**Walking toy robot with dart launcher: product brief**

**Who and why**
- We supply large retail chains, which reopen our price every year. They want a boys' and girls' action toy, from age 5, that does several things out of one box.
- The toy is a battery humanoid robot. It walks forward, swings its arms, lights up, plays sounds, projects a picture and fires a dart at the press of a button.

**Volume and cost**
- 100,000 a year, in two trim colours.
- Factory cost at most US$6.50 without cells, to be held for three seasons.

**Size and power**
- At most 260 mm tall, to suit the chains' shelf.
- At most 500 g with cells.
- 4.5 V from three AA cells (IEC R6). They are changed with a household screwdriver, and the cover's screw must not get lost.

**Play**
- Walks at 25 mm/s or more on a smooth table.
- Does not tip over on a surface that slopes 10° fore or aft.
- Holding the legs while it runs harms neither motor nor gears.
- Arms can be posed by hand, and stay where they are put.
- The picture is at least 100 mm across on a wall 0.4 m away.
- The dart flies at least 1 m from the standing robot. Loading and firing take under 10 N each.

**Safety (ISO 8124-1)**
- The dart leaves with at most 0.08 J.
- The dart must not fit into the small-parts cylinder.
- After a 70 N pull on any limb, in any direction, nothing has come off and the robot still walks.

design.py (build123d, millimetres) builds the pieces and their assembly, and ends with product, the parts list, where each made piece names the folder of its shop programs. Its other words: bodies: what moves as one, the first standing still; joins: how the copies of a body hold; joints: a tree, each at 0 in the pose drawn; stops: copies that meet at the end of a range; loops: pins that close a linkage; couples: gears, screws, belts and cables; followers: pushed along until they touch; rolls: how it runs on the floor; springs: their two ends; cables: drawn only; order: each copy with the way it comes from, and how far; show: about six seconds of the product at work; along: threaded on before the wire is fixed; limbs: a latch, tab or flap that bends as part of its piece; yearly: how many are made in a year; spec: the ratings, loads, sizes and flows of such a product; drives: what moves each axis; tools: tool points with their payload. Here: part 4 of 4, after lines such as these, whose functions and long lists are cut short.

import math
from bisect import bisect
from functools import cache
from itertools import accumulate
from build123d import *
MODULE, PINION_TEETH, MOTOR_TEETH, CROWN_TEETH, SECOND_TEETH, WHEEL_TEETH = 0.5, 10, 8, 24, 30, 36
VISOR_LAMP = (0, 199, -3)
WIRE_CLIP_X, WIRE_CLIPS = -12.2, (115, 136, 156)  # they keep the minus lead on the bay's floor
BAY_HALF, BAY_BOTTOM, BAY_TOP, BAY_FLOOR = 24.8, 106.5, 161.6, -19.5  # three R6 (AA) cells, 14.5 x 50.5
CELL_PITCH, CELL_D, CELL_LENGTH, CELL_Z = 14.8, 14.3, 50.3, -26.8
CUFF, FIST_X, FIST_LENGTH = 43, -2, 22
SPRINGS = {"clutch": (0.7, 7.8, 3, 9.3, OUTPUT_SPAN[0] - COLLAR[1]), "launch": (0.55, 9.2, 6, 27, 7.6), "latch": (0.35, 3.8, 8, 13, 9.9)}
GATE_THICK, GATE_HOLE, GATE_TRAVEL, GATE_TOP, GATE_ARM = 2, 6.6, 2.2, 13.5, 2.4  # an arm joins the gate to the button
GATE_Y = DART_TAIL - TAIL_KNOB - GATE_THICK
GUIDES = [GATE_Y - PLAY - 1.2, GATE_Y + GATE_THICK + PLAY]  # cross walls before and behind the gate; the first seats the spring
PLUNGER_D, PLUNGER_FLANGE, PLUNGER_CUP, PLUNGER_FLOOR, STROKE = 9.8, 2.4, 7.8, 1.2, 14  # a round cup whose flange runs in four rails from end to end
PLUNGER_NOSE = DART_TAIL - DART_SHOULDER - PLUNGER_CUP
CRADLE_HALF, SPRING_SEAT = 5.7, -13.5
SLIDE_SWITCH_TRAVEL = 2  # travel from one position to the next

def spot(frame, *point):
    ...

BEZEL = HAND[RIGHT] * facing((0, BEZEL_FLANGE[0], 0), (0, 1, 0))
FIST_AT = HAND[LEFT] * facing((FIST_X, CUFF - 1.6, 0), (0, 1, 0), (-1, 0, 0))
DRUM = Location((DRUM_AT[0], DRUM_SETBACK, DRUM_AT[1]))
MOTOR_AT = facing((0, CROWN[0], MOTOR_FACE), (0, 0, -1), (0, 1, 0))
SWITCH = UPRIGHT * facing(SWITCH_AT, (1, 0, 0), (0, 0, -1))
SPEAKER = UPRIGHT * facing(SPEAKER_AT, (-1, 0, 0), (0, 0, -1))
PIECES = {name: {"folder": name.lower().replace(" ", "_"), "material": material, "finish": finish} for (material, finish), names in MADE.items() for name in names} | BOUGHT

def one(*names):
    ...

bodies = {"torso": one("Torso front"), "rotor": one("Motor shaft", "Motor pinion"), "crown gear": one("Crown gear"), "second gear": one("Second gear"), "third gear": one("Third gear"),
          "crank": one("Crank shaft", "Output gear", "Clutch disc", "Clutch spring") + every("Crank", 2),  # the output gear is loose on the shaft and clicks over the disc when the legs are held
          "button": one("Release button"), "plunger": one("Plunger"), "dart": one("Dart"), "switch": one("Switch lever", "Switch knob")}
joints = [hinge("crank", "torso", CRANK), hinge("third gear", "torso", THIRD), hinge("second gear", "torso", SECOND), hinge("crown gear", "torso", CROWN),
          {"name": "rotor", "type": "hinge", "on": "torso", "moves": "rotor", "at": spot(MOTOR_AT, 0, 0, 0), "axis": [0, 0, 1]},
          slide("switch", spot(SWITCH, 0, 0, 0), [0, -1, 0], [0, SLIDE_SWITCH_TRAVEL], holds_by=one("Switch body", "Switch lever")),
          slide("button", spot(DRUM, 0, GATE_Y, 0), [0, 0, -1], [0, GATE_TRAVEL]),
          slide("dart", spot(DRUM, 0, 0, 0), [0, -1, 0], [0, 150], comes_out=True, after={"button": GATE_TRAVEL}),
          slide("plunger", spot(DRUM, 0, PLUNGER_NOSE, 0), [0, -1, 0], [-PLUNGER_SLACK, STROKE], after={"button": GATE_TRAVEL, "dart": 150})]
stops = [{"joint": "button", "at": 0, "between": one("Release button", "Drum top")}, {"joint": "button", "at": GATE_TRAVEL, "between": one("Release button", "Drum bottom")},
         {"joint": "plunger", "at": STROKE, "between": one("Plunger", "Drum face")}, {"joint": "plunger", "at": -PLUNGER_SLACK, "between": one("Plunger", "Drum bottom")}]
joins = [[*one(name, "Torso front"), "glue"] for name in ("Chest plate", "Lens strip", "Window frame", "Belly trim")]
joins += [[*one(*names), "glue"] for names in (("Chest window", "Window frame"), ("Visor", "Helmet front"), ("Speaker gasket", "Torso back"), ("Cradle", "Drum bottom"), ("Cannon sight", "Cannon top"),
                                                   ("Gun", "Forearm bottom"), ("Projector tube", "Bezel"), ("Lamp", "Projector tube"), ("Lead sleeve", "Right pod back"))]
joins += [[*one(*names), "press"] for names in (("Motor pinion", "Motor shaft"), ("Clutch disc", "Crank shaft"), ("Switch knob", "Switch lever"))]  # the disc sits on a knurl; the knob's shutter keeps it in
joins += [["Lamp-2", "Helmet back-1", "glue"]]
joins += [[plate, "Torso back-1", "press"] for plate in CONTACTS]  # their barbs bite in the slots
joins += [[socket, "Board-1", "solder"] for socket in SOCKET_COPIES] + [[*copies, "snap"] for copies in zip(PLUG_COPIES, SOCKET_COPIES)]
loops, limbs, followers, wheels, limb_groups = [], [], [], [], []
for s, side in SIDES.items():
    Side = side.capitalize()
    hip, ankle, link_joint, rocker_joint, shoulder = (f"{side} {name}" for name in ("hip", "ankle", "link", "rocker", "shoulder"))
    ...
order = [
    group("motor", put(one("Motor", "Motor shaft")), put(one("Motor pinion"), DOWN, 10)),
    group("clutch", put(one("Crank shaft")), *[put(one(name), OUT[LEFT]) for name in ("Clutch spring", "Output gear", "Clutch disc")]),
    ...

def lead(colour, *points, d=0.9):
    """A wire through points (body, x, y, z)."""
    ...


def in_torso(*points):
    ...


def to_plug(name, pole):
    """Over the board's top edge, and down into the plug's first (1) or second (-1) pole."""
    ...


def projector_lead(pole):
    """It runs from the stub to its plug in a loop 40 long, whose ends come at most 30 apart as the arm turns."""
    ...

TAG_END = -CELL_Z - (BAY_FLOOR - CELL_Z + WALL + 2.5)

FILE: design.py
cables = [
    lead("red", *in_torso((CELL_PITCH, TAG_END, BAY_TOP - 0.15), (17.5, 15, 165.5), (23, 14, 165.5), (26.8, 13, 159), (26.8, 12, 153), (24.5, 9, 145), (23, 4.8, 132), spot(SWITCH, 0, 5, 0))),
    lead("red", *in_torso(spot(SWITCH, -2.5, 5, 0), (24, 1, 131), (25, -5, 140), (26.6, -10, 152.5), (25.5, -11, 163), (22.5, -10.5, 171.5)), *to_plug("supply", 1)),
    lead("black", *in_torso((-CELL_PITCH, TAG_END, BAY_BOTTOM + 0.15), (-13, 16.2, 110), *[(WIRE_CLIP_X, 17.3, at) for at in WIRE_CLIPS], (-12.3, 14.5, 168), (-12.3, 6, 174.5), (-11.5, -4, 175.2), (-4, -9, 172.3), (12, -9.5, 172)), *to_plug("supply", -1)),
    lead("yellow", *in_torso(spot(MOTOR_AT, 6.6, 0, -27.7), (5, 9.5, 175.7), (8.5, 1, 175.8), (9.2, -7, 174.8)), *to_plug("motor", 1)),
    lead("blue", *in_torso(spot(MOTOR_AT, -6.6, 0, -27.7), (3.5, -3.5, 175.7), (7, -8, 174.6)), *to_plug("motor", -1)),
    *[lead("green", *in_torso(spot(SPEAKER, 1.35 * pole, -8.9, -4.1), (-20, -7.5, 146 + pole / 2), (-23.5, -12.5 + pole / 2, 147.6), (-26.7, -13 + pole / 2, 152.5), (-25.5, -13.5 + pole / 2, 161), (-21, -12.5 + pole / 2, 169), (-14.5, -10.5 + pole / 2, 171.5)),
           *to_plug("speaker", pole), d=0.8) for pole in (1, -1)],
    *[lead("red" if pole > 0 else "white", *in_torso((-1.1 * pole, 6.8, VISOR_LAMP[1]), (-pole, 6, 192), (-pole, -2, 182), (-pole, -7.5, 175.5)), *to_plug("visor", -pole), d=0.8) for pole in (1, -1)],
    projector_lead(1), projector_lead(-1)]

product = {
    "name": "Dart-shooting toy robot", "yearly": 100000, "pieces": PIECES, "bodies": bodies, "joins": joins, "joints": joints, "stops": stops, "loops": loops, "limbs": limbs, "followers": followers,
    "couples": [{"follows": "third gear", "drive": "crank", "ratio": -WHEEL_TEETH / PINION_TEETH, "between": one("Third gear", "Output gear")},
                {"follows": "second gear", "drive": "third gear", "ratio": -WHEEL_TEETH / PINION_TEETH, "between": one("Second gear", "Third gear")},
                {"follows": "crown gear", "drive": "second gear", "ratio": -SECOND_TEETH / PINION_TEETH, "between": one("Crown gear", "Second gear")},
                {"follows": "rotor", "drive": "crown gear", "ratio": CROWN_TEETH / MOTOR_TEETH, "between": one("Motor pinion", "Crown gear")}],
    "springs": [{"copy": "Launch spring-1", "from": ["torso", spot(DRUM, 0, GUIDES[0], 0)], "to": ["plunger", spot(DRUM, 0, PLUNGER_NOSE + PLUNGER_FLANGE, 0)]},
                {"copy": "Latch spring-1", "from": ["torso", spot(DRUM, 0, GATE_Y + 1, SPRING_SEAT)], "to": ["button", spot(DRUM, 0, GATE_Y + 1, SPRING_SEAT + SPRINGS["latch"][4])]}],
    "rolls": {"along": [0, -1, 0], "wheels": wheels},
    "drives": [{"joint": "crank", "by": one("Motor", "Motor shaft"), "rated": 0.05, "peak": 0.08, "speed": 370}],  # 0.7 mN m x 117 x 0.62; the peak is the clutch's
    "tools": [{"on": "Fist-1", "at": spot(FIST_AT, 0, 0, FIST_LENGTH), "payload_kg": 0}, {"on": "Bezel-1", "at": spot(BEZEL, 0, 0, 10.8), "payload_kg": 0}],
    "cables": cables, "order": order,
    "show": [{"move": {"switch": SLIDE_SWITCH_TRAVEL}, "seconds": 0.3}, {"light": True, "seconds": 0.3}, {"move": {"crank": 1080, "roll": 110}, "seconds": 3, "steady": True},
             {"move": {"left shoulder": 54, "right shoulder": -72}, "seconds": 0.9}, {"move": {"left shoulder": -36, "right shoulder": -18}, "seconds": 0.9},
             {"move": {"button": GATE_TRAVEL}, "seconds": 0.3}, {"move": {"plunger": STROKE, "dart": STROKE}, "seconds": 0.15}, {"move": {"dart": 150}, "seconds": 0.55}],
    "spec": {"size": [None, None, 230], "grams": 415, "volts": 4.5},
}
